We need a standard-size digital metal-gear servo to sell under our own label, for people who build radio-controlled cars and small robots. A contract factory will make it, 100,000 a year. We have to be under $8 a piece at the factory gate to sell it below $20. On 6 V it must give 1.99 N m at stall (the 20 kg cm class), so it can hold 10 kg at the end of a 20 mm arm, and turn at 375 degrees a second. It may draw 25 W at most. Some customers run 4.8 V packs, and there I still want 1.4 N m and 60 degrees in 0.2 s.

It has to replace what people already have. The tray opening is 41 x 20.7 mm, and the servo goes in from above, lead end first. The screws sit at 48.5 x 10 mm, in rubber grommets that need 4.5 mm holes. There's 30 mm of room below the tray, 20 mm above it and 62 mm along it. Arms have the usual 25-tooth bore for a 5.9 mm spline, about 4 mm deep, with an M3 screw. The cable needs at least 230 mm and the standard three-way receiver plug at 2.54 mm pitch. Keep it under 70 g.

The usual 0.9 to 2.1 ms pulses should swing it 120 degrees, and robot builders want at least 160 with wider pulses. Free play at the arm should stay under 1 degree. It should hold 0.66 N m steadily, and a jammed arm mustn't burn it out. It's used dry, so we won't claim any water rating.

---

**1. What 10 kg on a 20 mm arm does inside**

Stall puts 1.99 N m / 20 mm = 100 N on the arm, sideways and above the case. A 34-tooth output gear of module 0.5 has a pitch radius of 8.5 mm, so its teeth carry 1.99 / 0.0085 = 234 N. Those two forces size the output bearings, the last gears and the pins. The 25 W limit allows 25 / 6 = 4.2 A.

**2. A 17 mm brushed motor, standing up**

- The motor is a brushed, iron-cored can, 17 x 18.5 mm, with 18,500 rpm and 13 mN m at 6 V. Behind the lead and the bridge it stalls at about 4.1 A and 11.8 mN m.
- A 12 mm can of the same length has (12/17)² = half the iron, so about half the torque. The ratio would double, and 60 degrees would take about 0.28 s at the same motor speed.
- A brushless motor would wear less, but it needs six power transistors and rotor sensing where this one needs four transistors. The $8 aim decides for brushes.
- Lying down, the motor and shaft take 23.8 mm of the 38.3 mm inside length. That leaves 14.5 mm beside them for an 18.6 mm board, and the first mesh becomes a crown gear. Standing, the motor takes 17 mm and every axis is parallel.

**3. 257:1 on two pins**

The ratio must be about 1.99 / (0.0118 x 0.66) = 256, taking 66% efficiency. Three meshes would need 6.3:1 each. With a 10-tooth pinion, the output gear would then be 63 x 0.5 = 31.5 mm across in a 20.2 mm case. Four meshes fit: 9:48, 11:49, 10:35 and 11:34, which multiply to 257. With 47 teeth on the first wheel they would give 251.7 and a stall of 1.96 N m, a little short.

In one row, the centre distances alone add up to 37.8 mm. So gears 1 and 3 share a centre pin, gear 2 runs on an end pin above the motor, and overlapping wheels stand 0.4 to 0.65 mm apart. Gear 2's hub is hollow and drops over the hood that bridges the motor pinion. Gear 1's wheel drops past a flat on the end pin's post, which leaves 0.5 mm of nylon beside the pin.

**4. Gear metals by load**

| Axis | Torque at stall, 6 to 8% lost in each of the last three meshes | Metal |
|---|---|---|
| Gear 1 | 0.05 N m, or 0.06 counted from the motor | brass wheel, phosphor bronze pinion |
| Gear 2 | 0.21 N m | brass wheel, 16MnCr5 pinion |
| Gear 3 | 0.69 N m | 16MnCr5 wheel and pinion |
| Output | 1.99 N m | sintered steel |

On the output teeth, 234 N / (4 mm x 0.5 mm) is 117 MPa before the tooth-shape factor of three to four. That rules out brass there. Brass stays where loads are low, because it cuts fast and needs no heat treatment.

On gears 1 to 3, the pinion's teeth are turned down at one end, enter a hole of the same tooth form in the wheel, and are staked over. Torque passes by form, not by friction on a thin rim.

**5. Output bearings within the height**

Two 6 x 10 x 2.5 ball bearings carry the output, 10.5 mm apart between centres. The lower one sits in the output gear's hub, below the teeth, and rides on a hollow boss of the gear deck. It uses height that the first two wheels take anyway. The upper one takes 141 N from the arm and 77 N from the teeth when both pull the same way, 218 N in all. That is about its static rating and leaves nothing for shocks, so a larger one is needed.

The top of the centre pin takes 130 N from gear 3's pinion and 85 N from its wheel. It gets a 6 x 3 mm brass bush, which brings the nylon to 215 / (6 x 2.45) = 15 MPa. Gear 3's pinion runs on a bronze sleeve.

**6. Sensing the arm, not the train**

A 5 kilohm potentiometer sits under the deck on the output axis, so the controller sees the output itself. An acetal fork in the output gear pinches its 1.58 mm tongue in a 1.3 mm gap and leaves no play.

The controller is to limit travel to 90 degrees each side. A 2.5 mm pin in the output gear meets posts in the cover at 100 degrees, still 10 degrees inside the 220-degree track. At stall the pin presses with 1.99 / 0.0055 = 362 N. About 240 N of that reaches the upper bearing, over its static rating, so a stall against the stop needs the larger bearing. The nylon posts' strength isn't worked out yet.

**7. Case metal only where the heat is**

At a third of stall the motor draws about 1.35 A and loses 1.35² x 1.33 ohm = 2.4 W. An aluminium shell wraps about four fifths of the can's girth, with 0.1 mm of heat-conducting silicone between them.

An all-aluminium case would double the roughly 9 g of the other three tiers and bring the servo to about 71 g. Even die cast, it would need its bearing and bush seats machined. So the bottom cover, gear deck and gear cover are PA6-GF30.

**8. Supply and lead**

The plug bears 3 A steadily and 5 A for seconds, so 4.1 A is a short-time load. The controller is to cut the duty to a third after 2 s without movement. The flat lead leaves through a rubber strain relief, whose 7.2 mm flange can't pass the 5.6 mm notch.

**Making it at 100,000 a year**

- Bottom cover, gear deck, gear cover: injection moulded, with 0.5 degree draft on most walls and 3 degrees on the lead notch, where the mould halves shut on each other.
- Shell: extruded, sawn to 15 mm, faced and anodised. Casting with 1 degree of draft would open the motor's cradle by 0.5 mm across.
- Wheels and pinions: turned and hobbed. The wheels and the motor pinion are broached, and the hard ones are case hardened, except at the pinions' staked ends.
- Output gear: pressed and sintered with teeth, spline and square socket, then turned, ground, drilled, tapped and induction hardened at the teeth.
- Sleeve and bushes: turned and reamed.
- Fork and strain relief: moulded. Label and foam pad: die-cut. Control board: etched FR4, with its parts reflowed.
- Bought: motor, potentiometer, bearings, dowel pins, screws, lead with plug.

**Assembly and service**

1. Press one bush into the deck. Fit the motor with its pinion, then the potentiometer, from below, and screw both.
2. Stand both pins in the deck. Drop on gear 1, gear 2, the output gear with its stop pin, fork and lower bearing already fitted, then gear 3, whose wheel overhangs the output gear. Grease.
3. Lower the cover, with its two bushes and bearing, over the pins and shaft.
4. Slide the shell over the silicone-coated motor.
5. Set the foam, board and strain relief in the bottom cover. Solder two motor and three potentiometer wires, and close.
6. Drive four 2 x 30 screws from below. Stick on the label and test.

The same four screws open it. The potentiometer wires have a loop of slack, so the board can be tipped out on its short motor wires. The silicone makes the shell slow to remove.

**Check against the brief**

- 1.99 N m at 6 V: to be tested. 11.8 mN m x 257 x 0.66 = 2.00, with no margin below 66%. It holds only if the gears really pass on 66%, which the test must show. If they don't, the ratio or the motor must change.
- 375 degrees/s: to be tested. The motor's free speed gives 432, and grease takes some of it.
- 4.8 V: to be tested. About 1.6 N m, and 60 degrees in 0.17 s before grease drag.
- 10 kg on a 20 mm arm: to be tested. The bearings are at their static rating, and I estimate about 1,900 MPa on the flanks of the third mesh. Both are short-time loads, but neither is cleared: a larger upper bearing has to be fitted, the hardened flanks' limit worked out, and a sintered grade chosen that bears 350 to 470 MPa at the output teeth's roots.
- 25 W: to be tested. Stall takes 6 x 4.1 = 24.6 W, which counts on 0.13 ohm in lead and bridge. Below 0.11 ohm it would exceed 25 W, and the controller would have to cap the duty. A reversal at full speed would draw more, so the controller is to brake the motor first by shorting it through the bridge, which costs a little time at each reversal.
- Tray: met, 40.5 x 20.2 mm in 41 x 20.7. The soft tail reaches 3 mm past the case end, so that end is tipped in first.
- Room: met, 27.1 of 30 mm below the tray with screw heads, 16.6 of 20 mm above, 55.6 of 62 mm along.
- Grommets, screw pattern, spline, M3 screw, plug: met, with 4.5 mm holes at 48.5 x 10 mm, 25 teeth 5.9 mm across and 4.1 mm proud, an M3 thread and 2.54 mm pitch. Draft narrows the grommet holes from 4.5 to 4.45 mm, which rubber takes.
- Cable: met, 265 mm against 230.
- Mass: met, 62 g against 70.
- Travel: met mechanically, 200 degrees between the stops. The 180-degree limit and the 120 degrees on usual pulses await the firmware.
- Free play: to be tested. The teeth give 0.43 degrees and gear 3's bore about 0.14.
- Holding 0.66 N m: to be tested for heat.
- Jammed arm: to be tested. There is no current or heat sensor, so it rests on firmware still to be written. An arm that twitches in its jam restarts the 2 s and can keep 4.1² x 1.33 = 22 W in the motor, so the controller is also to reckon the winding's heat from duty and speed and cut back on that, at a limit found by test. The servo isn't released until the firmware has both this and the braked reversal.
- Dry use: met. There are no seals.
- $8: not costed. Quotes for parts and assembly are needed before release. The brushed motor, moulded tiers, brass first wheels and sintered output gear serve it.

There is no clutch, so a crash goes straight into the teeth. The buyer has yet to say whether the cars have a servo saver; without one, the crash load must be worked out.

design.py (build123d, millimetres) builds the pieces and their assembly, and ends with product, the parts list, where each made piece names the folder of its shop programs. Its other words: bodies: what moves as one, the first standing still; joins: how the copies of a body hold; joints: a tree, each at 0 in the pose drawn; flexible: thin and springy; stops: copies that meet at the end of a range; couples: gears, screws, belts and cables; cables: drawn only; order: each copy with the way it comes from, and how far; show: about six seconds of the product at work; set: formed after fitting; yearly: how many are made in a year; spec: the ratings, loads, sizes and flows of such a product; drives: what moves each axis; tools: tool points with their payload. Part 1 of 2:

FILE: design.py
"""Standard-size digital servo, 20 kg cm: four-tier case, four metal spur meshes, two ball bearings."""
import math
from collections import namedtuple

from build123d import *


# Case: bottom cover, aluminium shell, gear deck and gear cover, drawn together by four screws
LENGTH, WIDTH, CORNER_R = 40.5, 20.2, 0.6  # footprint of a standard servo tray
BOTTOM_H, SHELL_H, DECK_H = 5.5, 15, 6.2
WALL, SKIN, INSIDE_R = 1.1, 0.8, 0.4  # SKIN lies behind a bush
DRAFT, LIP_DRAFT, STEP_DRAFT = 0.5, 3, 10
SCREW_X, SCREW_Y = 17.8, 7.45
SCREW_HOLE, SCREW_PILOT, POST_R, COVER_POST_R = 2.3, 1.75, 1.9, 2
LIP_H, LIP_T, LIP_FIT, LIP_PLAY, LEAD_IN = 0.8, 0.85, 0.01, 0.05, 0.3  # the deck's lips centre the gear cover within LIP_FIT
TAB_L, TAB_T, TAB_PLAY, TAB_XS = 2, 0.7, 0.1, (-2.4, 13)  # tabs that enter the shell

# Gear train: module, teeth of pinion and wheel, the pinion's shift, the wheel's face width, the backlash, and how far the pinion's tips are turned down
Mesh = namedtuple("Mesh", "module pinion wheel shift face backlash topped", defaults=[0])
Form = namedtuple("Form", "module teeth shift thinned")
HARD_TOPPED = 0.1  # in modules: a case-hardened pinion needs a land wide enough not to chip
MESH_0 = Mesh(0.3, 9, 48, 0.4, 1, 0.08)
MESH_1 = Mesh(0.3, 11, 49, 0.45, 1.8, 0.05)
MESH_2 = Mesh(0.4, 10, 35, 0.45, 2.4, 0.04, HARD_TOPPED)  # gear 2 to gear 3
MESH_3 = Mesh(0.5, 11, 34, 0.5, 4, 0.04, HARD_TOPPED)  # gear 3 to the output
PRESSURE_ANGLE, PINION_THINNED, ROOT_ROUND = 20, 0.02, 0.3  # the wheels take the rest of the backlash; ROOT_ROUND is in modules
MESH_0_OPEN = 0.03  # the motor stands this much further off, so that the fastest mesh never binds
END_PLAY, THRUST_PLAY, SHAFT_PLAY = 0.15, 0.05, 0.25  # of a gear each way, between gears 1 and 3, and of the output upward
GEAR_GAP, OUTPUT_GAP, FACE_GAP = 0.55, 0.65, 0.2  # FACE_GAP at least is left between wheels with all end play taken up
STUB_1, STUB_2, STUB_3 = 3.5, 4.3, 5.9  # pinion teeth turned down to enter their wheels
FLANK_PRESS, STUB_PLAY = 0.01, 0.04  # a stub is tight on its flanks and free on tips and roots
STAKE_H, STAKE_OUT, STAKE_SINK_D = 0.15, 0.12, 4.2  # a stub's teeth are staked over its wheel, in wheel 1 within a sink
HAT_D, HAT_BORE, HAT_ROOF = 9.6, 7.8, 1.6  # gear 2's hollow hub
DISH_D = 9.5  # wheel 3 is dished round the boss of the long bush
PIN_D, PIN_BORE, SLEEVE_BORE = 2, 2.03, 2.02  # the smallest size that can be reamed
CENTRE_PIN_L, END_PIN_L, END_PIN_PRESS = 15, 10, 0.02
SLEEVE_D, GLUE_PLAY = 3, 0.02  # the sleeve lines the most loaded pinion; GLUE_PLAY is for retaining compound
BUSH_D, BUSH_L, LONG_BUSH_D, LONG_BUSH_L = 5, 2, 6, 3
BUSH_PRESS, NOSE_D, NOSE_H = 0.04, 3.2, 0.25  # a bush's nose is its gear's thrust face
EDGE = 0.15  # lead-in of small turned pieces
OUTPUT_X = 10.1
CENTRE_X = OUTPUT_X - MESH_3.module * (MESH_3.pinion + MESH_3.wheel) / 2
END_X = CENTRE_X - MESH_2.module * (MESH_2.pinion + MESH_2.wheel) / 2
MOTOR_X = CENTRE_X - MESH_0.module * (MESH_0.pinion + MESH_0.wheel) / 2 - MESH_0_OPEN

# Output: 25T servo spline, 5.9 across, with an M3 horn screw
SPLINE_D, SPLINE_ROOT_D, SPLINE_TEETH, SPLINE_LAND = 5.9, 5.25, 25, 0.1
SPLINE_PROUD, SPLINE_CHAMFER = 4.1, 0.45
HORN_THREAD, HORN_SINK = 3, 3.6
HORN_THREAD_L, HORN_DRILL, HORN_DRILL_L = 5, 2.5, 7
BEARING_D, BEARING_OD, BEARING_W = 6, 10, 2.5  # MR106, open
INNER_RING_OD, OUTER_RING_ID, CAGE_IN, RING_CHAMFER = 7.2, 8.8, 0.2, 0.2
SEAT_PRESS, PLASTIC_PRESS, JOURNAL_PLAY, UNIT_PLAY = 0.01, 0.06, 0.01, 0.03
COLLAR_D, COLLAR_R, HUB_D, HUB_L, RELIEF_D, RELIEF_L = 7, 0.5, 12, 2.5, 8.4, 0.3
OUTPUT_TIP_D = 17.4  # tips a little short, to pass the screws' posts
SOCKET_W, SOCKET_R, SOCKET_DEPTH = 4, 0.5, 4.8  # square, for the coupler
STOP_R, STOP_PIN_D, STOP_PIN_L, STOP_PIN_IN, STOP_PLAY = 5.5, 2.5, 6, 3, 0.03
TRAVEL, SWEEP = 180, 120  # the controller's limit, whatever the pulse, and the travel under the usual pulses of 0.9 to 2.1 ms
STOP_ANGLE = 100  # to each side: past the controller's limit, and within the potentiometer's track

# Coupler: a fork in the output gear whose jaws pinch the potentiometer's tongue without play, and give if it stands off centre
COUPLER_PRESS, COUPLER_HEAD, JAW_T, JAW_W, JAW_ROOM = 0.08, 0.8, 0.7, 3, 1.8
JAW_GAP, JAW_PAD, JAW_MOUTH, JAW_LEAD, TONGUE_IN = 1.3, 0.3, 2.5, 1.2, 2.4

# Bottom cover, heights from its underside
BEVEL_H, BEVEL_IN, BEVEL_BLEND = 2.2, 0.8, 3
RELIEF_X, RELIEF_Y, RELIEF_H = 15.3, 5, 1.1
BASE_T = 1
LEAD_H, NOTCH_W, NOTCH_H = 3.7, 5.6, 3.2
LEDGE_L, LEDGE_Y, LEDGE_XS, LEDGE_PLAY = 0.8, 7, (0.4, TAB_XS[1]), 0.1  # the board lies between these and the shell
PEG_X, PEG_Y, PEG_D, PEG_HOLE, PEG_H, PEG_FOOT_D = 16.4, 3.7, 1.2, 1.3, 2.1, 2  # two pegs locate the board

# Shell
SHELL_INSET, SHELL_R = 0.1, 1
SHELL_WALL, CRADLE_WALL, CRADLE_PLAY = 1.2, 1.1, 0.2  # heat-conducting silicone fills the play round the motor
CHANNEL_W, FIN_Y, PROFILE_R = 2.3, 6, 0.4  # screw channels

# Gear deck, heights from its lower rim
PRY_W, PRY_H, PRY_IN, SEAM = 1.6, 0.3, 0.5, 0.1
FLOOR_H, FLOOR_T, MOTOR_SEAT_H, MOTOR_FIT = 2.6, 1.4, 0.4, 0.02
HOOD_D, HOOD_WINDOW_X, HOOD_ROOF_H, HOOD_ROOF_T = 7.2, 1, 5.3, 2  # bridges the motor pinion
PIN_POST_D, PIN_POST_FLAT = 4.2, 1.5  # wheel 1 drops straight past the flat
BOSS_WALL, RIB_T, DECK_RIB_H, POCKET_RIB_H = 1, 0.9, 1.5, 2.3
SIDE_LIP_L, SIDE_LIP_PITCH = 1.8, 14.7

# Gear cover, heights from its rim
SHOULDER_H, PLATEAU_H, FRAME_H, BULGE_H, BOSS_H, CAP_H = 8.9, 11, 11.3, 10.5, 12.2, 12.5
SHOULDER_STEP, SHOULDER_R, SOFT_R = 0.3, 0.4, 0.2
PLATEAU_W, PLATEAU_D, PLATEAU_BLEND = 17.6, 19.9, 4
FRAME_X0, FRAME_X1 = -14.2, -1.2
BULGE_D, PAD_D, BOSS_D, CAP_D, SHAFT_HOLE = 12.2, 4.6, 13.3, 11.3, 6.3
LABEL_X, LABEL_L, LABEL_W, LABEL_R, LABEL_T, LABEL_PLAY = -7.5, 11, 16, 1.2, 0.15, 0.1
LUG_SPAN, LUG_T, LUG_ROOT_W, LUG_TIP_W, LUG_R = 55.6, 2.7, 19.9, 19, 1.5
MOUNT_L, MOUNT_W, MOUNT_D, MOUNT_SLOT = 48.5, 10, 4.5, 2.7  # standard servo tray, for rubber grommets
GUSSET_T, GUSSET_H, GUSSET_X, GUSSET_R = 0.8, 1.6, 26.4, 0.3
PILOT_L, STOP_POST_T, STOP_SEAT, COVER_RIB_H = 7, 3.5, 0.85, 1.2

# Motor, 17 mm can
MOTOR_D, MOTOR_L, MOTOR_R, MOTOR_BOSS_D, MOTOR_BOSS_H = 17, 18.5, 1, 5, 1
MOTOR_SHAFT_D, MOTOR_SHAFT_L, MOTOR_FLAT, MOTOR_PINION_L = 1.5, 4.3, 1.3, 1.8
MOTOR_SCREW_Y, MOTOR_THREAD, MOTOR_THREAD_L, MOTOR_SCREW_HOLE = 5.5, 1.6, 2.5, 1.8
MOTOR_TAG_Y, MOTOR_TAG = 6, (0.4, 1.6, 1)

# Potentiometer, 5 k
POT_W, POT_H, POT_BUSH_D, POT_BUSH_L, POT_PLAY = 10, 4.5, 4, 4, 0.05
POT_SHAFT_D, POT_TONGUE, POT_TONGUE_L = 3, 1.58, 2.7
POT_TAG_X, POT_TAG_PITCH, POT_TAG = 4, 2.5, (0.3, 1, 2)
POT_BOSS_D, POT_PILOT, POT_PILOT_L, POT_NIP = 3.6, 1.5, 4.6, 0.1  # the boss ends POT_NIP short, so the screw's head clamps the case

# Screws: thread, length, head across, head height
CASE_SCREW = (2, 30, 3.3, 1.5)
MOTOR_SCREW = (MOTOR_THREAD, 4, 3.2, 1.3)
POT_SCREW = (1.7, 4, 5, 1.3)

# Board, pad and lead
BOARD_R, BOARD_T, BOARD_W, BOARD_X0, BOARD_X1, BOARD_STEP_X, BOARD_TONGUE_W = 0.5, 1, 15.6, -0.7, 17.9, 15.6, 10.6
LEAD_PAD_X, LEAD_PAD_PITCH = 15.2, 1.8  # the last holes before the strain relief: the lead passes no solder joint
MOTOR_PAD_X, MOTOR_PAD_Y = 1.9, 6.2
POT_PAD_X = 12.9  # the supply's copper passes between these holes
FOAM_L, FOAM_W, FOAM_R, FOAM_T, FOAM_X = 9, 13, 1, 3.2, 7.2  # squeezed 25% under the MOSFETs, it holds the board against the shell
WIRE_D, MOTOR_WIRE_D, POT_WIRE_D, LEAD_L = 1.2, 1.1, 0.7, 265
LOOP_X, LOOP_R, LOOP_H = 5, 2.3, 3  # slack in the potentiometer's wires, to lift the board out
GRIP_FLANGE, GRIP_W, GRIP_H, GRIP_L, GRIP_R, GRIP_TAPER = 0.9, 7.2, 4.4, 3, 1, 8  # strain relief
GRIP_SQUEEZE = 0.4  # the shell presses its neck shut on the lead
LEAD_BEND_R, LEAD_HEADING, LEAD_RUNS = 4.8, 52, (59, 47, 53)
PLUG_L, PLUG_W, PLUG_T, PLUG_PITCH, PLUG_KEY = 14, 7.9, 2.6, 2.54, 0.6  # JR servo plug
PLUG_MOUTH, PLUG_WINDOW = 1, (2.5, 1.6, 0.5)

# Levels above the floor; the servo stands on its screw heads
Z_BOTTOM = CASE_SCREW[3] - RELIEF_H
Z_SHELL = Z_BOTTOM + BOTTOM_H
Z_DECK = Z_SHELL + SHELL_H
Z_COVER = Z_DECK + DECK_H
Z_MOTOR = Z_DECK + MOTOR_SEAT_H
Z_POT = Z_DECK + FLOOR_H - FLOOR_T
Z_BOARD = Z_SHELL - BOARD_T
Z_LOWER_BUSH = Z_MOTOR + SKIN
Z_GEAR_1 = Z_LOWER_BUSH + BUSH_L + END_PLAY - THRUST_PLAY
Z_GEAR_2 = Z_GEAR_1 + MESH_0.face + GEAR_GAP
Z_GEAR_3 = Z_GEAR_2 + MESH_1.face + GEAR_GAP
Z_OUTPUT = Z_GEAR_3 - HUB_L
Z_SOCKET = Z_OUTPUT + BEARING_W + RELIEF_L
Z_HAT = Z_GEAR_3 + MESH_3.face
Z_WHEEL_3 = Z_HAT + OUTPUT_GAP
Z_TRAIN_TOP = Z_WHEEL_3 + MESH_2.face
Z_UPPER_BUSH = Z_TRAIN_TOP + END_PLAY + BUSH_L
Z_PIN_TOP = Z_LOWER_BUSH + CENTRE_PIN_L
Z_END_PIN = Z_PIN_TOP - END_PIN_L
Z_UPPER_BEARING = Z_COVER + CAP_H - BOSS_WALL - BEARING_W
Z_SPLINE_TOP = Z_COVER + CAP_H + SPLINE_PROUD

# Sizes that follow from these
WEB_1 = MESH_0.face - STAKE_H
WEB_3 = Z_UPPER_BUSH - LONG_BUSH_L - END_PLAY - STAKE_H - Z_WHEEL_3
PINION_1_L = Z_GEAR_3 - THRUST_PLAY - Z_GEAR_1
PINION_2_L = Z_TRAIN_TOP - Z_HAT + HAT_ROOF + STAKE_H
PINION_3_L = Z_WHEEL_3 + WEB_3 + STAKE_H - Z_GEAR_3
HAT_H = Z_HAT - Z_GEAR_2
OUTPUT_L = Z_SPLINE_TOP - Z_OUTPUT
COLLAR_H = Z_UPPER_BEARING - SHAFT_PLAY - Z_OUTPUT
SPLINE_H = COLLAR_H + BEARING_W
ROOM_L, ROOM_W = LENGTH - 2 * WALL, WIDTH - 2 * WALL
SHELL_ROOM_W = WIDTH - 2 * (SHELL_INSET + SHELL_WALL)
END_LIP_W = 2 * (SCREW_Y - COVER_POST_R + SHOULDER_H * math.tan(math.radians(DRAFT)) - LIP_FIT)  # between the cover's posts, at its rim
POT_SCREW_X = OUTPUT_X - (POT_W + POT_BOSS_D) / 2 - POT_PLAY
POT_SHAFT_L = Z_SOCKET + TONGUE_IN - Z_POT
STAND = (Align.CENTER, Align.CENTER, Align.MIN)
HANG = (Align.CENTER, Align.CENTER, Align.MAX)


def up(z):
    return Plane.XY.offset(z)


def down(z):
    return Plane((0, 0, z), x_dir=(1, 0, 0), z_dir=(0, 0, -1))


def tip_d(form):
    return form.module * (form.teeth + 2 + 2 * form.shift)


def root_d(form):
    return form.module * (form.teeth - 2.5 + 2 * form.shift)


def pinion_form(mesh):
    return Form(mesh.module, mesh.pinion, mesh.shift, PINION_THINNED)


def pinion_tip_d(mesh):
    return tip_d(pinion_form(mesh)) - 2 * mesh.topped * mesh.module


def wheel_form(mesh):
    return Form(mesh.module, mesh.wheel, -mesh.shift, mesh.backlash - PINION_THINNED)


def spur(form, across=None, root_play=0):
    """Outline of an involute gear with round roots and a tooth on +x; across cuts the tips back to that diameter."""
    module, teeth, shift, thinned = form
    alpha, pitch_r = math.radians(PRESSURE_ANGLE), module * teeth / 2
    base_r, root_r = pitch_r * math.cos(alpha), (root_d(form) + root_play) / 2
    tip_r = (across or tip_d(form)) / 2
    thickness = module * (math.pi / 2 + 2 * shift * math.tan(alpha)) - thinned

    def flank(r, side):
        roll = math.acos(min(base_r / r, 1))
        half = thickness / (2 * pitch_r) + (math.tan(alpha) - alpha) - (math.tan(roll) - roll)
        return Vector(r, 0).rotate(Axis.Z, side * math.degrees(half))

    foot_r, pitch = root_d(form) / 2 + ROOT_ROUND * module, 360 / teeth
    radii = (foot_r, (foot_r + tip_r) / 2, tip_r)
    arcs = [[flank(r, -1) for r in radii],
            [flank(tip_r, -1), Vector(tip_r, 0), flank(tip_r, 1)],
            [flank(r, 1) for r in reversed(radii)],
            [flank(foot_r, 1), Vector(root_r, 0).rotate(Axis.Z, pitch / 2), flank(foot_r, -1).rotate(Axis.Z, pitch)]]
    return Face(Wire([Edge.make_three_point_arc(*(p.rotate(Axis.Z, k * pitch) for p in arc)) for k in range(teeth) for arc in arcs]))


def serration():
    """Corners of the 25T spline: straight flanks between narrow lands."""
    corners = []
    for k in range(SPLINE_TEETH):
        for across, middle in ((SPLINE_D, k), (SPLINE_ROOT_D, k + 0.5)):
            corners += [Vector(across / 2, side * SPLINE_LAND / 2).rotate(Axis.Z, middle * 360 / SPLINE_TEETH) for side in (-1, 1)]
    return [(p.X, p.Y) for p in corners]


def half_section(points):
    """Half of a turned piece's section, from (radius, height) corners."""
    with BuildSketch(Plane.XZ) as section:
        Polygon(*points, align=None)
    return section.sketch


def chamfered_bore(bore, length):
    r = bore / 2
    return half_section([(0, 0), (r + EDGE, 0), (r, EDGE), (r, length - EDGE), (r + EDGE, length), (0, length)])


def corner_blocks(plane, height, x, y, radius, angle):
    """Four drafted blocks that fill the corners of the case beyond x and y, each rounded toward the middle."""
    with BuildPart() as blocks:
        with BuildSketch(plane) as plan:
            with Locations((x, y)):
                Rectangle(WIDTH / 2, WIDTH / 2, align=(Align.MIN, Align.MIN))
            fillet(plan.vertices().sort_by_distance((0, 0))[0], radius)
        extrude(amount=height)
        draft(blocks.faces().filter_by(Plane.XY, reverse=True), plane, angle)
        mirror(about=Plane.XZ)
        mirror(about=Plane.YZ)
    return blocks.part


def corner_posts(plane, height, reach=POST_R, angle=DRAFT):
    return corner_blocks(plane, height, SCREW_X - reach, SCREW_Y - reach, reach, angle)


def screw_places():
    return GridLocations(2 * SCREW_X, 2 * SCREW_Y, 2, 2)


def shell_tabs(plane):
    """Four tabs that locate a moulding in the shell's board room."""
    outer_y = SHELL_ROOM_W / 2 - TAB_PLAY
    with BuildPart() as tabs:
        with BuildSketch(plane):
            with Locations(*[(x, side * (outer_y - TAB_T / 2)) for x in TAB_XS for side in (-1, 1)]):
                Rectangle(TAB_L, TAB_T)
        extrude(amount=LIP_H, taper=LIP_DRAFT)
        chamfer(tabs.edges().group_by(Axis(plane.origin, plane.z_dir))[-1], EDGE)
    return tabs.part


def cover_lips(plane, grown=0):
    """The deck's lips: one across each end, between the gear cover's posts, and three along each side."""
    with BuildSketch(plane) as lips:
        with GridLocations(ROOM_L - LIP_T - 2 * LIP_FIT, 0, 2, 1):
            Rectangle(LIP_T + 2 * grown, END_LIP_W + 2 * grown)
        with GridLocations(SIDE_LIP_PITCH, ROOM_W - LIP_T - 2 * LIP_FIT, 3, 2):
            Rectangle(SIDE_LIP_L + 4 * grown, LIP_T + 2 * grown)
    return lips.sketch


def tab_pillars(plane):
    """The thickenings of the side walls on which those tabs stand."""
    with BuildSketch(plane) as pillars:
        with Locations(*[(x, side * (SHELL_ROOM_W / 2 - TAB_PLAY)) for x in TAB_XS for side in (-1, 1)]):
            Rectangle(TAB_L + 2 * LIP_PLAY, 2 * (TAB_T + LIP_PLAY))
    return pillars.sketch


def lead_notch():
    """The notch for the strain relief. Its sides lean, because the mould's halves shut on each other there."""
    with BuildPart() as notch:
        with BuildSketch(down(BOTTOM_H)):
            with Locations(((LENGTH - WALL) / 2, 0)):
                Rectangle(3 * WALL, NOTCH_W)
        extrude(amount=NOTCH_H, taper=LIP_DRAFT)
    return notch.part


def make_bottom_cover():
    side_in = (BOTTOM_H - BEVEL_H) * math.tan(math.radians(DRAFT))
    ledge_h = Z_BOARD - LEDGE_PLAY - Z_BOTTOM
    with BuildPart() as cover:
        with BuildSketch(down(BOTTOM_H)):
            Rectangle(LENGTH, WIDTH)
        extrude(amount=BOTTOM_H - BEVEL_H, taper=DRAFT)
        with BuildSketch(down(BEVEL_H)):
            Rectangle(LENGTH - 2 * side_in, WIDTH - 2 * side_in)
        extrude(amount=BEVEL_H, taper=math.degrees(math.atan(BEVEL_IN / BEVEL_H)))
        fillet(cover.edges().filter_by_position(Axis.Z, BEVEL_H - EDGE, BEVEL_H + EDGE), BEVEL_BLEND)
        fillet([e for e in cover.edges() if e.bounding_box().size.Z > EDGE], CORNER_R)
        # corner reliefs for the screw heads
        add(corner_blocks(up(0), RELIEF_H, RELIEF_X, RELIEF_Y, POST_R, STEP_DRAFT), mode=Mode.SUBTRACT)
        with BuildPart(mode=Mode.SUBTRACT) as room:
            with BuildSketch(down(BOTTOM_H)):
                Rectangle(ROOM_L, ROOM_W)
            extrude(amount=BOTTOM_H - BASE_T, taper=DRAFT)
            chamfer(room.edges().group_by(Axis.Z)[0], BEVEL_IN / 2)
            add(corner_posts(up(BASE_T), BOTTOM_H), mode=Mode.SUBTRACT)
            add(corner_posts(up(BASE_T), RELIEF_H, POST_R + WALL, STEP_DRAFT), mode=Mode.SUBTRACT)
            # pillars along the walls carry the tabs, and ledges stand under the board
            extrude(tab_pillars(up(BASE_T)), amount=BOTTOM_H - BASE_T, taper=DRAFT, mode=Mode.SUBTRACT)
            with BuildSketch(up(BASE_T)):
                with Locations(*[(x, side * (LEDGE_Y + WIDTH / 2) / 2) for x in LEDGE_XS for side in (-1, 1)]):
                    Rectangle(LEDGE_L, WIDTH / 2 - LEDGE_Y)
            extrude(amount=ledge_h - BASE_T, taper=DRAFT, mode=Mode.SUBTRACT)
        add(shell_tabs(up(BOTTOM_H)))
        with BuildPart() as pegs:
            with Locations((PEG_X, PEG_Y, ledge_h), (PEG_X, -PEG_Y, ledge_h)):
                Cylinder(PEG_FOOT_D / 2, ledge_h - BASE_T, align=HANG)
                Cylinder(PEG_D / 2, PEG_H, align=STAND)
            chamfer(pegs.edges().group_by(Axis.Z)[-1], LEAD_IN)
        with BuildSketch(down(BOTTOM_H)):
            with screw_places():
                Circle(SCREW_HOLE / 2)
        extrude(amount=BOTTOM_H, taper=DRAFT, mode=Mode.SUBTRACT)
        add(lead_notch(), mode=Mode.SUBTRACT)
    return cover.part


def shell_section():
    """The extruded section: a round cradle for the motor, a room for the board, and a screw channel across each end."""
    room_x0, room_x1 = TAB_XS[0] - TAB_L / 2 - TAB_PLAY, TAB_XS[1] + TAB_L / 2 + TAB_PLAY
    cradle_r = (MOTOR_D + CRADLE_PLAY) / 2
    with BuildSketch() as voids:
        with Locations((room_x0, 0)):
            Rectangle(room_x1 - room_x0, SHELL_ROOM_W, align=(Align.MIN, Align.CENTER))
            Rectangle(SCREW_X - room_x0, 2 * FIN_Y, align=(Align.MIN, Align.CENTER))
        with Locations((MOTOR_X, 0)):
            Circle(cradle_r + CRADLE_WALL, mode=Mode.SUBTRACT)
            Circle(cradle_r)
        with GridLocations(2 * SCREW_X, 0, 2, 1):
            SlotCenterToCenter(2 * SCREW_Y, CHANNEL_W, rotation=90)
        fillet([v for v in voids.vertices() if abs(v.X) < SCREW_X and 1 < abs(v.Y) and not (abs(v.X) > room_x1 + 1 and abs(v.Y) > SCREW_Y - 0.1)], PROFILE_R)
    with BuildSketch() as section:
        RectangleRounded(LENGTH - 2 * SHELL_INSET, WIDTH - 2 * SHELL_INSET, SHELL_R)
        add(voids.sketch, mode=Mode.SUBTRACT)
    return section.sketch


def make_shell():
    with BuildPart() as shell:
        extrude(shell_section(), amount=SHELL_H)
    return shell.part


def hood_room():
    """The room for the motor's boss and pinion, open toward gear 1; its core comes up through the floor."""
    with BuildPart() as room:
        with BuildSketch(up(0)):
            with Locations((MOTOR_X, 0)):
                Circle((MOTOR_BOSS_D + MOTOR_FIT) / 2)
        extrude(amount=MOTOR_SEAT_H + MOTOR_BOSS_H)
        extrude(room.faces().sort_by(Axis.Z)[-1], amount=HOOD_ROOF_H - MOTOR_SEAT_H - MOTOR_BOSS_H, taper=DRAFT)
    return room.part


def make_gear_deck():
    under = FLOOR_H - FLOOR_T
    post_h = Z_TRAIN_TOP - PINION_2_L - END_PLAY - Z_DECK
    bush_h = Z_LOWER_BUSH + BUSH_L - NOSE_H - Z_DECK
    shoulder_h = Z_OUTPUT - Z_DECK
    wall_in = DECK_H * math.tan(math.radians(DRAFT))
    with BuildPart() as deck:
        with BuildSketch(down(DECK_H)):
            RectangleRounded(LENGTH, WIDTH, CORNER_R)
        extrude(amount=DECK_H, taper=DRAFT)
        chamfer(deck.edges().group_by(Axis.Z)[-1], SEAM)
        with BuildPart(mode=Mode.SUBTRACT) as upper_room:
            with BuildSketch(down(DECK_H)):
                Rectangle(ROOM_L, ROOM_W)
            extrude(amount=DECK_H - FLOOR_H, taper=DRAFT)
            fillet(upper_room.edges().group_by(Axis.Z)[0], INSIDE_R)
            add(corner_posts(up(FLOOR_H), DECK_H), mode=Mode.SUBTRACT)
        with BuildPart(mode=Mode.SUBTRACT) as lower_room:
            with BuildSketch(up(0)):
                Rectangle(ROOM_L - 2 * wall_in, ROOM_W - 2 * wall_in)
            extrude(amount=under, taper=DRAFT)
            fillet(lower_room.edges().group_by(Axis.Z)[-1], INSIDE_R)
            add(corner_posts(down(under), DECK_H), mode=Mode.SUBTRACT)
        with BuildSketch(up(0)):
            with screw_places():
                Circle(SCREW_HOLE / 2)
        extrude(amount=DECK_H, taper=DRAFT, mode=Mode.SUBTRACT)
        with BuildSketch(up(0)):
            with Locations((-LENGTH / 2, 0)):
                Rectangle(2 * PRY_IN, PRY_W)
        extrude(amount=PRY_H, taper=STEP_DRAFT, mode=Mode.SUBTRACT)

        # lips into the gear cover above, tabs into the shell below
        extrude(cover_lips(up(FLOOR_H), SOFT_R), amount=DECK_H - FLOOR_H, taper=DRAFT)
        extrude(cover_lips(up(DECK_H)), amount=LIP_H, taper=DRAFT)
        chamfer(deck.edges().group_by(Axis.Z)[-1], LEAD_IN)
        extrude(tab_pillars(down(under)), amount=under, taper=DRAFT)
        add(shell_tabs(down(0)))

        # underside: seats for the motor, the centre bush and the potentiometer
        with BuildSketch(down(under)):
            with Locations((MOTOR_X, 0)):
                Circle(HOOD_D / 2)
                with GridLocations(0, 2 * MOTOR_SCREW_Y, 1, 2):
                    Circle(MOTOR_SCREW_HOLE / 2 + RIB_T - LIP_PLAY)
            with Locations((CENTRE_X, 0)):
                Circle(BUSH_D / 2 + RIB_T)
        extrude(amount=under - MOTOR_SEAT_H, taper=DRAFT)
        with BuildSketch(down(under)):
            with Locations((OUTPUT_X, 0)):
                with GridLocations(0, POT_W + RIB_T + 2 * POT_PLAY, 1, 2):
                    Rectangle(POT_W, RIB_T)
        extrude(amount=POCKET_RIB_H, taper=DRAFT)
        with BuildSketch(down(under)):
            with Locations((POT_SCREW_X, 0)):
                Circle(POT_BOSS_D / 2)
        extrude(amount=POT_H - POT_NIP, taper=DRAFT)
        with BuildSketch(up(under - POT_H)):
            with Locations((POT_SCREW_X, 0)):
                Circle(POT_PILOT / 2)
        extrude(amount=POT_PILOT_L, taper=DRAFT, mode=Mode.SUBTRACT)

        # hollow boss for the lower bearing, ribbed to both walls
        with BuildSketch(up(FLOOR_H)):
            with Locations((OUTPUT_X, 0)):
                Rectangle(RIB_T, ROOM_W + WALL)
        extrude(amount=DECK_RIB_H, taper=DRAFT)
        with BuildSketch(up(FLOOR_H)):
            with Locations((OUTPUT_X, 0)):
                Circle(COLLAR_D / 2)
        extrude(amount=shoulder_h - FLOOR_H, taper=DRAFT)
        with Locations((OUTPUT_X, 0, shoulder_h)):
            Cylinder((BEARING_D - JOURNAL_PLAY) / 2, BEARING_W, align=STAND)
        chamfer(deck.edges().group_by(Axis.Z)[-1], LEAD_IN)
        with BuildSketch(up(under)):
            with Locations((OUTPUT_X, 0)):
                Circle(POT_BUSH_D / 2 + POT_PLAY)
        extrude(amount=shoulder_h + BEARING_W - under, taper=DRAFT, mode=Mode.SUBTRACT)

        # hood over the motor pinion, with the post of the end pin
        for across, flat, base, top in ((HOOD_D, HOOD_WINDOW_X, FLOOR_H, HOOD_ROOF_H + HOOD_ROOF_T), (PIN_POST_D, PIN_POST_FLAT, HOOD_ROOF_H, post_h)):
            with BuildSketch(up(base)):
                with Locations((END_X, 0)):
                    Circle(across / 2)
                with Locations((END_X + flat, 0)):
                    Rectangle(across, across, align=(Align.MIN, Align.CENTER), mode=Mode.SUBTRACT)
            extrude(amount=top - base, taper=DRAFT)
        add(hood_room(), mode=Mode.SUBTRACT)
        with Locations((END_X, 0, Z_END_PIN - Z_DECK)):
            Cylinder((PIN_D - END_PIN_PRESS) / 2, END_PIN_L, align=STAND, mode=Mode.SUBTRACT)
        with Locations((END_X, 0, post_h)):
            Cone(PIN_D / 2 - EDGE, PIN_D / 2 + EDGE, 2 * LEAD_IN, align=HANG, mode=Mode.SUBTRACT)

        # raised seat of the centre pin's lower bush
        with BuildSketch(up(FLOOR_H)):
            with Locations((CENTRE_X, 0)):
                Circle(BUSH_D / 2 + WALL)
        extrude(amount=bush_h - FLOOR_H, taper=DRAFT)
        with Locations((CENTRE_X, 0, bush_h)):
            Cylinder((BUSH_D - BUSH_PRESS) / 2, BUSH_L - NOSE_H, align=HANG, mode=Mode.SUBTRACT)
            Cone(BUSH_D / 2 - EDGE, BUSH_D / 2 + EDGE, LEAD_IN, align=HANG, mode=Mode.SUBTRACT)
        with Locations((OUTPUT_X, 0, under)):
            Cone(POT_BUSH_D / 2 + LEAD_IN, POT_BUSH_D / 2, LEAD_IN, align=STAND, mode=Mode.SUBTRACT)
        with Locations((MOTOR_X, 0, MOTOR_SEAT_H)):
            Cone(MOTOR_BOSS_D / 2 + LEAD_IN, MOTOR_BOSS_D / 2, LEAD_IN, align=STAND, mode=Mode.SUBTRACT)
            with GridLocations(0, 2 * MOTOR_SCREW_Y, 1, 2):
                Cylinder(MOTOR_SCREW_HOLE / 2, FLOOR_H - MOTOR_SEAT_H, align=STAND, mode=Mode.SUBTRACT)
    return deck.part


def plateau_outline(plane, inset=0):
    """The raised part of the gear cover: round about the output, straight over the two pins."""
    with BuildSketch(plane) as outline:
        with Locations((FRAME_X0 + inset, 0)):
            Rectangle(OUTPUT_X - FRAME_X0 - inset, PLATEAU_W - 2 * inset, align=(Align.MIN, Align.CENTER))
        with Locations((OUTPUT_X, 0)):
            Circle(PLATEAU_D / 2 - inset)
        fillet([v for v in outline.vertices() if 0 < v.X < OUTPUT_X], PLATEAU_BLEND + inset)
        fillet(outline.vertices().group_by(Axis.X)[0], SHOULDER_R)
    return outline.sketch


def gear_room():
    """The inside of the gear cover, with its posts, bosses and stops left standing."""
    ceiling, bearing_h, bush_h = PLATEAU_H - WALL, Z_UPPER_BEARING - Z_COVER, Z_UPPER_BUSH - Z_COVER
    stop_h = Z_HAT + SHAFT_PLAY + FACE_GAP - Z_COVER
    stop_x, stop_y = OUTPUT_X + STOP_R * math.cos(math.radians(STOP_ANGLE)), STOP_R * math.sin(math.radians(STOP_ANGLE))
    seats = ((END_X, BUSH_D, BUSH_L - NOSE_H), (CENTRE_X, LONG_BUSH_D, LONG_BUSH_L - NOSE_H))
    with BuildPart() as room:
        with BuildSketch():
            Rectangle(ROOM_L, ROOM_W)
        extrude(amount=SHOULDER_H - WALL, taper=DRAFT)
        fillet(room.edges().group_by(Axis.Z)[-1], INSIDE_R)
        add(corner_posts(down(SHOULDER_H), SHOULDER_H, COVER_POST_R), mode=Mode.SUBTRACT)
        with BuildSketch():
            with Locations((OUTPUT_X, 0)):
                Circle(OUTPUT_TIP_D / 2 + FACE_GAP)
        extrude(amount=SHOULDER_H - WALL, taper=DRAFT)
        extrude(plateau_outline(up(SHOULDER_H - WALL), WALL + LIP_PLAY), amount=ceiling - SHOULDER_H + WALL, taper=DRAFT)
        # bosses of the two bushes and the bearing; a rib ties the centre one to both sides
        for x, across, length in seats:
            with BuildSketch(down(ceiling)):
                with Locations((x, 0)):
                    Circle(across / 2 + WALL)
            extrude(amount=ceiling - bush_h + length, taper=DRAFT, mode=Mode.SUBTRACT)
        with BuildSketch(down(ceiling)):
            with Locations((CENTRE_X, 0)):
                Rectangle(RIB_T, WIDTH)
        extrude(amount=COVER_RIB_H, taper=DRAFT, mode=Mode.SUBTRACT)
        with BuildSketch(down(ceiling)):
            with Locations((OUTPUT_X, 0)):
                Circle(BEARING_OD / 2 + WALL)
        extrude(amount=ceiling - bearing_h, taper=DRAFT, mode=Mode.SUBTRACT)
        # two posts with hollow faces stop the output gear's pin
        with BuildSketch(down(ceiling)):
            with Locations((stop_x - STOP_PIN_D / 2 - STOP_POST_T, 0)):
                Rectangle(STOP_POST_T + STOP_SEAT, WIDTH, align=(Align.MIN, Align.CENTER))
                Rectangle(WIDTH, COLLAR_D + 2 * BOSS_WALL, mode=Mode.SUBTRACT)
            with Locations((OUTPUT_X, 0)):
                Circle(BEARING_OD / 2 + FACE_GAP, mode=Mode.SUBTRACT)
            with Locations((CENTRE_X, 0)):
                Circle(tip_d(wheel_form(MESH_2)) / 2 + LEAD_IN, mode=Mode.SUBTRACT)
            with Locations((stop_x + LIP_PLAY, stop_y), (stop_x + LIP_PLAY, -stop_y)):
                Circle(STOP_PIN_D / 2 + LIP_PLAY, mode=Mode.SUBTRACT)
        extrude(amount=ceiling - stop_h, taper=DRAFT, mode=Mode.SUBTRACT)
        for x, across, length in seats:
            with Locations((x, 0, bush_h - length)):
                Cylinder((across - BUSH_PRESS) / 2, length, align=STAND)
                Cone(across / 2 + EDGE, across / 2 - EDGE, LEAD_IN, align=STAND)
        with Locations((OUTPUT_X, 0, bearing_h)):
            Cylinder((BEARING_OD - PLASTIC_PRESS) / 2, BEARING_W, align=STAND)
            Cone(BEARING_OD / 2 + EDGE, BEARING_OD / 2 - EDGE, LEAD_IN, align=STAND)
            Cylinder(RELIEF_D / 2, BEARING_W + EDGE, align=STAND)
            Cylinder(SHAFT_HOLE / 2, CAP_H - bearing_h, align=STAND)
    return room.part


def make_gear_cover():
    lug_x = LENGTH / 2 - WALL / 2
    step_in = SHOULDER_STEP + SHOULDER_H * math.tan(math.radians(DRAFT))
    with BuildPart() as cover:
        with BuildSketch():
            RectangleRounded(LENGTH, WIDTH, CORNER_R)
        extrude(amount=SHOULDER_H - SHOULDER_STEP, taper=DRAFT)
        fillet(cover.edges().group_by(Axis.Z)[-1], SEAM)
        # a fine step runs round the shoulder
        with BuildSketch(up(SHOULDER_H - SHOULDER_STEP)):
            RectangleRounded(LENGTH - 2 * step_in, WIDTH - 2 * step_in, CORNER_R - SHOULDER_STEP)
        extrude(amount=SHOULDER_STEP, taper=LIP_DRAFT)
        fillet(cover.edges().group_by(Axis.Z)[-1], SEAM)
        # plateau and label frame, with a pad over the centre pin and a bulge over the end pin
        extrude(plateau_outline(up(SHOULDER_H - WALL)), amount=PLATEAU_H - SHOULDER_H + WALL, taper=DRAFT)
        fillet(cover.edges().group_by(Axis.Z)[-1], SOFT_R)
        with BuildPart() as frame:
            extrude(plateau_outline(up(SHOULDER_H - WALL)), amount=FRAME_H - SHOULDER_H + WALL, taper=DRAFT)
            fillet(frame.edges().group_by(Axis.Z)[-1], SOFT_R)
            with BuildSketch():
                with Locations((FRAME_X1, 0)):
                    Rectangle(LENGTH, LENGTH, align=(Align.MIN, Align.CENTER))
                with Locations((CENTRE_X, 0)):
                    Circle(PAD_D / 2, mode=Mode.SUBTRACT)
            extrude(amount=FRAME_H, mode=Mode.SUBTRACT)
        with BuildPart() as bulge:
            with BuildSketch(up(SHOULDER_H)):
                with Locations((END_X, 0)):
                    Circle(BULGE_D / 2)
            extrude(amount=BULGE_H - SHOULDER_H, taper=DRAFT)
            fillet(bulge.edges().group_by(Axis.Z)[-1], SOFT_R)
        with BuildSketch(down(FRAME_H)):
            with Locations((LABEL_X, 0)):
                RectangleRounded(LABEL_L + 2 * LABEL_PLAY, LABEL_W + 2 * LABEL_PLAY, SHOULDER_R)
        extrude(amount=FRAME_H - PLATEAU_H, taper=LIP_DRAFT, mode=Mode.SUBTRACT)
        # stepped boss round the shaft
        for across, base, top in ((BOSS_D, PLATEAU_H, BOSS_H), (CAP_D, BOSS_H, CAP_H)):
            with BuildSketch(up(base)):
                with Locations((OUTPUT_X, 0)):
                    Circle(across / 2)
            extrude(amount=top - base, taper=LIP_DRAFT)
            fillet(cover.edges().group_by(Axis.Z)[-1], SOFT_R)
        # two mounting lugs, each with two slotted holes and a gusset
        with BuildPart() as lugs:
            with BuildSketch() as plan:
                Polygon((lug_x, -LUG_ROOT_W / 2), (LUG_SPAN / 2, -LUG_TIP_W / 2), (LUG_SPAN / 2, LUG_TIP_W / 2), (lug_x, LUG_ROOT_W / 2), align=None)
                fillet(plan.vertices().group_by(Axis.X)[-1], LUG_R)
            extrude(amount=LUG_T, taper=DRAFT)
            fillet(lugs.edges().group_by(Axis.Z)[-1], SOFT_R)
            with BuildSketch(down(LUG_T)):
                with Locations((MOUNT_L / 2, MOUNT_W / 2), (MOUNT_L / 2, -MOUNT_W / 2)):
                    Circle(MOUNT_D / 2)
                    Rectangle(MOUNT_D, MOUNT_SLOT, align=(Align.MIN, Align.CENTER))
            extrude(amount=LUG_T, taper=DRAFT, mode=Mode.SUBTRACT)
            with BuildPart() as gusset:
                with BuildSketch(Plane.XZ):
                    Polygon((lug_x, LUG_T / 2), (GUSSET_X, LUG_T / 2), (GUSSET_X, LUG_T), (lug_x, LUG_T + GUSSET_H), align=None)
                extrude(amount=GUSSET_T / 2, both=True)
                fillet(gusset.edges().sort_by(SortBy.LENGTH)[-2:], GUSSET_R)
            mirror(about=Plane.YZ)
        add(gear_room(), mode=Mode.SUBTRACT)
        with BuildSketch():
            with screw_places():
                Circle(SCREW_PILOT / 2)
        extrude(amount=PILOT_L, taper=DRAFT, mode=Mode.SUBTRACT)
        with screw_places():
            Cone(SCREW_HOLE / 2, SCREW_PILOT / 2, LEAD_IN, align=STAND, mode=Mode.SUBTRACT)
    return cover.part


def make_label():
    with BuildPart() as label:
        with BuildSketch():
            RectangleRounded(LABEL_L, LABEL_W, LABEL_R)
        extrude(amount=LABEL_T)
    return label.part


def motor_shaft_section(play=0):
    with BuildSketch() as section:
        Circle((MOTOR_SHAFT_D + play) / 2)
        with Locations((MOTOR_FLAT + (play - MOTOR_SHAFT_D) / 2, 0)):
            Rectangle(MOTOR_SHAFT_D, MOTOR_SHAFT_D, align=(Align.MIN, Align.CENTER), mode=Mode.SUBTRACT)
    return section.sketch


def countersink(across, plane):
    """A 90 degree lead-in, across wide at the plane, that narrows along its z."""
    with BuildPart() as cone:
        with Locations(plane):
            Cone(across / 2, 0, across / 2, align=STAND)
    return cone.part


def make_motor_pinion():
    with BuildPart() as pinion:
        extrude(spur(pinion_form(MESH_0)), amount=MOTOR_PINION_L)
        extrude(motor_shaft_section(GLUE_PLAY), amount=MOTOR_PINION_L, mode=Mode.SUBTRACT)
        add(countersink(MOTOR_SHAFT_D + 2 * EDGE, up(0)), mode=Mode.SUBTRACT)
    return pinion.part


def pinion(mesh, length, stub_d, web, bore, staked=True):
    """A pinion whose teeth are turned down at the top end, where they pass its wheel's web. Before it is staked, that end is longer and tapered."""
    tip_r, stub_r, neck = pinion_tip_d(mesh) / 2 + EDGE, stub_d / 2, length - STAKE_H
    top = length if staked else length + STAKE_H
    end = [(stub_r + STAKE_OUT, top), (stub_r + STAKE_OUT, neck)] if staked else [(stub_r - 2 * STAKE_H, top)]
    with BuildPart() as gear:
        extrude(spur(pinion_form(mesh), across=pinion_tip_d(mesh)), amount=top)
        revolve(half_section([(stub_r, neck - web), (tip_r, neck - web), (tip_r, top), *end, (stub_r, neck)]), Axis.Z, mode=Mode.SUBTRACT)
        revolve(chamfered_bore(bore, top), Axis.Z, mode=Mode.SUBTRACT)
    return gear.part


def make_pinion_1():
    return pinion(MESH_1, PINION_1_L, STUB_1, WEB_1, PIN_BORE)


def make_pinion_2():
    return pinion(MESH_2, PINION_2_L, STUB_2, HAT_ROOF, PIN_BORE)


def make_pinion_3():
    return pinion(MESH_3, PINION_3_L, STUB_3, WEB_3, SLEEVE_D)


def make_pinion_sleeve():
    with BuildPart() as sleeve:
        Cylinder((SLEEVE_D - GLUE_PLAY) / 2, PINION_3_L, align=STAND)
        chamfer(sleeve.edges().filter_by(GeomType.CIRCLE), EDGE)
        revolve(chamfered_bore(SLEEVE_BORE, PINION_3_L), Axis.Z, mode=Mode.SUBTRACT)
    return sleeve.part


def stub_hole(mesh, stub_d):
    """The broached hole that takes a pinion's turned-down teeth. It touches only their flanks, so the pinion's bore stays open."""
    return spur(pinion_form(mesh)._replace(thinned=PINION_THINNED + FLANK_PRESS), across=stub_d + STUB_PLAY, root_play=STUB_PLAY)


def stub_mouth(mesh):
    return root_d(pinion_form(mesh)) + 2 * LEAD_IN


def make_wheel_1():
    with BuildPart() as wheel:
        extrude(spur(wheel_form(MESH_0)), amount=MESH_0.face)
        extrude(stub_hole(MESH_1, STUB_1), amount=MESH_0.face, mode=Mode.SUBTRACT)
        Cylinder(STAKE_SINK_D / 2, STAKE_H, align=STAND, mode=Mode.SUBTRACT)
    return wheel.part


def make_wheel_2():
    with BuildPart() as wheel:
        extrude(spur(wheel_form(MESH_1)), amount=MESH_1.face)
        Cylinder(HAT_D / 2, HAT_H, align=STAND)
        chamfer(wheel.edges().group_by(Axis.Z)[-1], LEAD_IN)
        Cylinder(HAT_BORE / 2, HAT_H - HAT_ROOF, align=STAND, mode=Mode.SUBTRACT)
        extrude(stub_hole(MESH_2, STUB_2), amount=HAT_H, mode=Mode.SUBTRACT)
        add(countersink(stub_mouth(MESH_2), down(HAT_H)), mode=Mode.SUBTRACT)
    return wheel.part


def make_wheel_3():
    with BuildPart() as wheel:
        extrude(spur(wheel_form(MESH_2)), amount=MESH_2.face)
        extrude(stub_hole(MESH_3, STUB_3), amount=MESH_2.face, mode=Mode.SUBTRACT)
        with Locations((0, 0, WEB_3)):
            Cylinder(DISH_D / 2, MESH_2.face, align=STAND, mode=Mode.SUBTRACT)
        add(countersink(stub_mouth(MESH_3), up(0)), mode=Mode.SUBTRACT)
    return wheel.part


def make_output_gear():
    journal_r, spline_r, gear_top = (BEARING_D - JOURNAL_PLAY) / 2, SPLINE_D / 2, HUB_L + MESH_3.face
    seat_r = (BEARING_OD - SEAT_PRESS) / 2
    with BuildPart() as gear:
        with BuildSketch(up(SPLINE_H)):
            Polygon(*serration(), align=None)
        extrude(amount=OUTPUT_L - SPLINE_H)
        revolve(half_section([(spline_r + EDGE, OUTPUT_L - SPLINE_CHAMFER - EDGE), (spline_r + EDGE, OUTPUT_L), (spline_r - SPLINE_CHAMFER, OUTPUT_L)]), Axis.Z, mode=Mode.SUBTRACT)
        with BuildSketch(up(HUB_L)):
            add(spur(wheel_form(MESH_3), across=OUTPUT_TIP_D))
        extrude(amount=MESH_3.face)
        revolve(half_section([(0, 0), (HUB_D / 2 - EDGE, 0), (HUB_D / 2, EDGE), (HUB_D / 2, gear_top), (COLLAR_D / 2, gear_top), (COLLAR_D / 2, COLLAR_H),
                              (journal_r, COLLAR_H), (journal_r, SPLINE_H), (0, SPLINE_H)]), Axis.Z)
        fillet([e for e in gear.edges().filter_by(GeomType.CIRCLE).filter_by_position(Axis.Z, gear_top - EDGE, gear_top + EDGE) if e.is_closed and e.radius < HUB_D / 2], COLLAR_R)
        # seat of the lower bearing, relieved over its inner ring
        revolve(half_section([(0, 0), (seat_r + LEAD_IN, 0), (seat_r, LEAD_IN), (seat_r, BEARING_W), (RELIEF_D / 2, BEARING_W),
                              (RELIEF_D / 2, BEARING_W + RELIEF_L), (0, BEARING_W + RELIEF_L)]), Axis.Z, mode=Mode.SUBTRACT)
        with BuildSketch(up(BEARING_W + RELIEF_L)):
            RectangleRounded(SOCKET_W, SOCKET_W, SOCKET_R)
        extrude(amount=SOCKET_DEPTH, mode=Mode.SUBTRACT)
        with Locations((0, 0, OUTPUT_L)):
            CounterSinkHole(HORN_THREAD / 2, HORN_SINK / 2, HORN_THREAD_L, counter_sink_angle=90)
            Cylinder(HORN_DRILL / 2, HORN_DRILL_L, align=HANG, mode=Mode.SUBTRACT)
        with Locations((0, -STOP_R, gear_top)):
            Cylinder((STOP_PIN_D + STOP_PLAY) / 2, STOP_PIN_IN, align=HANG, mode=Mode.SUBTRACT)
    return gear.part


def make_coupler():
    """Lies as it is moulded: the jaws' tips at y = 0, the head toward +y, the jaws' width along z."""
    head_w, jaw_x, root_y = SOCKET_W + COUPLER_PRESS, JAW_ROOM / 2 + JAW_T, SOCKET_DEPTH - COUPLER_HEAD
    with BuildPart() as coupler:
        with BuildSketch(Plane.XZ.offset(-SOCKET_DEPTH)):
            RectangleRounded(head_w, head_w, SOCKET_R + COUPLER_PRESS)
        extrude(amount=COUPLER_HEAD)
        chamfer(coupler.edges().group_by(Axis.Y)[-1], EDGE)
        with BuildSketch():
            Polygon((JAW_ROOM / 2, root_y), (JAW_ROOM / 2, JAW_LEAD + 2 * JAW_PAD), (JAW_GAP / 2, JAW_LEAD + JAW_PAD), (JAW_GAP / 2, JAW_LEAD),
                    (JAW_MOUTH / 2, 0), (jaw_x, 0), (jaw_x, root_y), align=None)
            mirror(about=Plane.YZ)
        extrude(amount=JAW_W / 2, both=True)
        fillet(coupler.edges().filter_by(Axis.Z).filter_by(lambda e: math.isclose(e.center().Y, root_y) and math.isclose(abs(e.center().X), JAW_ROOM / 2)), LEAD_IN)
    return coupler.part


def pin_bush(across, length):
    r, body = across / 2, length - NOSE_H
    with BuildPart() as bush:
        revolve(half_section([(0, 0), (r - EDGE, 0), (r, EDGE), (r, body), (NOSE_D / 2, body), (NOSE_D / 2, length), (0, length)]), Axis.Z)
        revolve(chamfered_bore(PIN_D, length), Axis.Z, mode=Mode.SUBTRACT)
    return bush.part


def make_pin_bush():
    return pin_bush(BUSH_D, BUSH_L)


def make_long_bush():
    return pin_bush(LONG_BUSH_D, LONG_BUSH_L)


def dowel(across, length):
    with BuildPart() as pin:
        Cylinder(across / 2, length, align=STAND)
        chamfer(pin.edges().filter_by(GeomType.CIRCLE), across / 10)
    return pin.part


def make_centre_pin():
    return dowel(PIN_D, CENTRE_PIN_L)


def make_end_pin():
    return dowel(PIN_D, END_PIN_L)


def make_stop_pin():
    return dowel(STOP_PIN_D, STOP_PIN_L)


def make_bearing_inner_ring():
    with BuildPart() as ring:
        Cylinder(INNER_RING_OD / 2, BEARING_W, align=STAND)
        Hole(BEARING_D / 2)
        chamfer(ring.edges().filter_by(GeomType.CIRCLE).group_by(SortBy.RADIUS)[0], RING_CHAMFER)
    return ring.part


def make_bearing_outer_ring():
    with BuildPart() as ring:
        Cylinder(BEARING_OD / 2, BEARING_W, align=STAND)
        chamfer(ring.edges().filter_by(GeomType.CIRCLE), RING_CHAMFER)
        Hole((INNER_RING_OD + UNIT_PLAY) / 2)
        with Locations((0, 0, 0), (0, 0, BEARING_W)):
            Cylinder(OUTER_RING_ID / 2, 2 * CAGE_IN, mode=Mode.SUBTRACT)
    return ring.part


def pan_screw(size, length, head_d, head_h):
    with BuildPart() as screw:
        Cylinder(head_d / 2, head_h, align=STAND)
        fillet(screw.edges().group_by(Axis.Z)[-1], head_h / 2)
        Cylinder(size / 2, length, align=HANG)
        chamfer(screw.edges().group_by(Axis.Z)[0], size / 8)
        with BuildSketch(down(head_h)):  # cross recess
            Rectangle(size, size / 3)
            Rectangle(size / 3, size)
        extrude(amount=head_h * 2 / 3, taper=STEP_DRAFT, mode=Mode.SUBTRACT)
    return screw.part


def make_case_screw():
    return pan_screw(*CASE_SCREW)


def make_motor_screw():
    return pan_screw(*MOTOR_SCREW)


def make_potentiometer_screw():
    return pan_screw(*POT_SCREW)

def make_motor():
    with BuildPart() as motor:
        Cylinder(MOTOR_D / 2, MOTOR_L, align=HANG)
        fillet(motor.edges().filter_by(GeomType.CIRCLE), MOTOR_R)
        Cylinder(MOTOR_BOSS_D / 2, MOTOR_BOSS_H, align=STAND)
        with Locations((0, 0, -MOTOR_L)):
            Cylinder(MOTOR_BOSS_D / 2, MOTOR_BOSS_H, align=HANG)
            with GridLocations(0, 2 * MOTOR_TAG_Y, 1, 2):
                Box(*MOTOR_TAG, align=HANG)
        with Locations((0, 0, MOTOR_BOSS_H)):
            Cylinder((MOTOR_SHAFT_D + UNIT_PLAY) / 2, MOTOR_L + MOTOR_BOSS_H, align=HANG, mode=Mode.SUBTRACT)
        with GridLocations(0, 2 * MOTOR_SCREW_Y, 1, 2):
            Cylinder(MOTOR_THREAD / 2, MOTOR_THREAD_L, align=HANG, mode=Mode.SUBTRACT)
    return motor.part


def make_motor_shaft():
    flat_h = MOTOR_SHAFT_L - MOTOR_PINION_L
    with BuildPart() as shaft:
        with Locations((0, 0, flat_h)):
            Cylinder(MOTOR_SHAFT_D / 2, MOTOR_L + flat_h - UNIT_PLAY, align=HANG)
        with BuildSketch(up(flat_h)):
            add(motor_shaft_section())
        extrude(amount=MOTOR_PINION_L)
    return shaft.part


def make_potentiometer():
    with BuildPart() as pot:
        Box(POT_W, POT_W, POT_H, align=HANG)
        fillet(pot.edges().filter_by(Axis.Z), PROFILE_R)
        Cylinder(POT_BUSH_D / 2, POT_BUSH_L, align=STAND)
        with Locations((POT_TAG_X, 0, -POT_H)):
            with GridLocations(0, POT_TAG_PITCH, 1, 3):
                Box(*POT_TAG, align=HANG)
        with Locations((0, 0, BOSS_WALL - POT_H)):
            Cylinder((POT_SHAFT_D + UNIT_PLAY) / 2, POT_H + POT_BUSH_L, align=STAND, mode=Mode.SUBTRACT)
    return pot.part


def make_potentiometer_shaft():
    foot = BOSS_WALL - POT_H + UNIT_PLAY
    with BuildPart() as shaft:
        with Locations((0, 0, foot)):
            Cylinder(POT_SHAFT_D / 2, POT_SHAFT_L - foot, align=STAND)
        with Locations((0, 0, POT_SHAFT_L)):
            with GridLocations(0, POT_TONGUE + POT_SHAFT_D, 1, 2):
                Box(POT_SHAFT_D, POT_SHAFT_D, POT_TONGUE_L, align=HANG, mode=Mode.SUBTRACT)
        chamfer(shaft.edges().group_by(Axis.Z)[-1], LEAD_IN)
    return shaft.part


def make_board():
    with BuildPart() as board:
        with BuildSketch() as outline:
            with Locations((BOARD_X0, 0)):
                Rectangle(BOARD_STEP_X - BOARD_X0, BOARD_W, align=(Align.MIN, Align.CENTER))
                Rectangle(BOARD_X1 - BOARD_X0, BOARD_TONGUE_W, align=(Align.MIN, Align.CENTER))
            fillet(outline.vertices(), BOARD_R)
            with Locations((PEG_X, PEG_Y), (PEG_X, -PEG_Y)):
                Circle(PEG_HOLE / 2, mode=Mode.SUBTRACT)
        extrude(amount=BOARD_T)
    return board.part


def make_foam_pad():
    with BuildPart() as pad:
        with BuildSketch():
            RectangleRounded(FOAM_L, FOAM_W, FOAM_R)
        extrude(amount=FOAM_T)
    return pad.part


def make_strain_relief():
    """Along z, the lead's way out: inner flange, neck in the case wall, tapered tail. x is across the case, y is upward."""
    top = BOTTOM_H - LEAD_H
    with BuildPart() as grip:
        with BuildSketch(up(-WALL - LIP_PLAY)):
            with Locations((0, top + GRIP_SQUEEZE)):
                Rectangle(NOTCH_W, NOTCH_H + GRIP_SQUEEZE, align=(Align.CENTER, Align.MAX))
        extrude(amount=WALL + LIP_PLAY)
        with BuildSketch(down(-WALL - LIP_PLAY)):
            RectangleRounded(GRIP_W, GRIP_H, PROFILE_R)
        extrude(amount=GRIP_FLANGE)
        with BuildSketch():
            RectangleRounded(GRIP_W, GRIP_H, GRIP_R)
        extrude(amount=GRIP_L, taper=GRIP_TAPER)
        with BuildSketch():
            SlotCenterToCenter(2 * WIRE_D, WIRE_D)
        extrude(amount=GRIP_L, both=True, mode=Mode.SUBTRACT)
    return grip.part


def make_plug():
    """The lead enters at x = 0; the two bevelled edges key the plug in the receiver."""
    with BuildPart() as plug:
        Box(PLUG_L, PLUG_W, PLUG_T, align=(Align.MIN, Align.CENTER, Align.MIN))
        chamfer(plug.edges().filter_by(Axis.X).group_by(Axis.Z)[0], PLUG_KEY)
        with BuildSketch(Plane.YZ.offset(PLUG_L)):
            with Locations((0, PLUG_T / 2)):
                with GridLocations(PLUG_PITCH, 0, 3, 1):
                    Rectangle(PLUG_MOUTH, PLUG_MOUTH)
        extrude(amount=-PLUG_L / 2, mode=Mode.SUBTRACT)
        with Locations((PLUG_L * 2 / 3, 0, PLUG_T)):  # windows of the contacts' latches
            with GridLocations(0, PLUG_PITCH, 1, 3):
                Box(*PLUG_WINDOW, align=HANG, mode=Mode.SUBTRACT)
    return plug.part


def lead_stations():
    """Places along the lead's middle, each with x along it, from the strain relief to the plug."""
    stations = [Location((LENGTH / 2 + GRIP_L, 0, Z_BOTTOM + LEAD_H))]
    turns = (LEAD_HEADING, 180, -180, 180)
    last_run = LEAD_L - sum(LEAD_RUNS) - LEAD_BEND_R * math.radians(sum(map(abs, turns)))
    rises = (WIRE_D / 2 - Z_BOTTOM - LEAD_H, 0, 0, (PLUG_T - WIRE_D) / 2)
    for turn, run, rise in zip(turns, (*LEAD_RUNS, last_run), rises):
        centre = math.copysign(LEAD_BEND_R, turn)
        for _ in range(2):
            stations.append(stations[-1] * Pos(0, centre) * Rot(0, 0, turn / 2) * Pos(0, -centre))
        stations.append(stations[-1] * Pos(run, 0, rise))
    return stations


def wire(d, colour, *points):
    return {"d": d, "finish": f"{colour} plastic", "through": [["case", list(at), list(way)] for at, way in points]}


def lead_wire(k, colour):
    """One core of the flat lead, from its hole in the board to the plug."""
    outside = [((s * Pos(0, k * WIRE_D)).position, s.x_axis.direction) for s in lead_stations()]
    return wire(WIRE_D, colour, ((LEAD_PAD_X, k * LEAD_PAD_PITCH, Z_BOARD - WIRE_D / 2), (1, 0, 0)),
                ((ROOM_L / 2 - GRIP_FLANGE, k * WIRE_D, Z_BOTTOM + LEAD_H), (1, 0, 0)), *outside)


def motor_wire(k, colour):
    tag_z = (Z_MOTOR - MOTOR_L + Z_BOTTOM + BASE_T) / 2
    return wire(MOTOR_WIRE_D, colour, ((MOTOR_PAD_X, k * MOTOR_PAD_Y, Z_BOARD - MOTOR_WIRE_D / 2), (-1, 0, -0.2)),
                ((MOTOR_X + MOTOR_D / 3, k * MOTOR_TAG_Y, tag_z), (-1, 0, 0)), ((MOTOR_X + MOTOR_TAG[0] / 2, k * MOTOR_TAG_Y, tag_z), (-1, 0, 0)))


def potentiometer_wire(k, colour):
    y, low, tag_x = k * POT_TAG_PITCH, Z_SHELL + LOOP_H, OUTPUT_X + POT_TAG_X
    return wire(POT_WIRE_D, colour, ((POT_PAD_X, y, Z_SHELL), (0, 0, 1)), ((POT_PAD_X - LOOP_H, y, low), (-1, 0, 0)),
                ((LOOP_X, y, low), (-1, 0, 0)), ((LOOP_X - LOOP_R, y, low + LOOP_R), (0, 0, 1)), ((LOOP_X, y, low + 2 * LOOP_R), (1, 0, 0)),
                ((tag_x - LOOP_H, y, low + 2 * LOOP_R), (1, 0, 0)), ((tag_x, y, Z_POT - POT_H - POT_TAG[2]), (0, 0, 1)))


def upright(name, body, x, z):
    return {"name": name, "type": "hinge", "on": "case", "moves": body, "at": [x, 0, z], "axis": [0, 0, 1]}


def geared(follows, drive, mesh, pinion_copy, wheel_copy):
    return {"follows": follows, "drive": drive, "ratio": -mesh.wheel / mesh.pinion, "between": [pinion_copy, wheel_copy]}


def thread(male, d, pitch, start, end):
    return {"male": male, "d": d, "pitch": pitch, "from": list(start), "to": list(end)}


if __name__ == "__main__":
    bush, case_screw, motor_screw = make_pin_bush(), make_case_screw(), make_motor_screw()
    inner_ring, outer_ring = make_bearing_inner_ring(), make_bearing_outer_ring()
    FLIP, QUARTER, HALF = (180, 0, 0), (0, 0, 90), (0, 0, 180)  # HALF turns a gap of the motor pinion to wheel 1's tooth
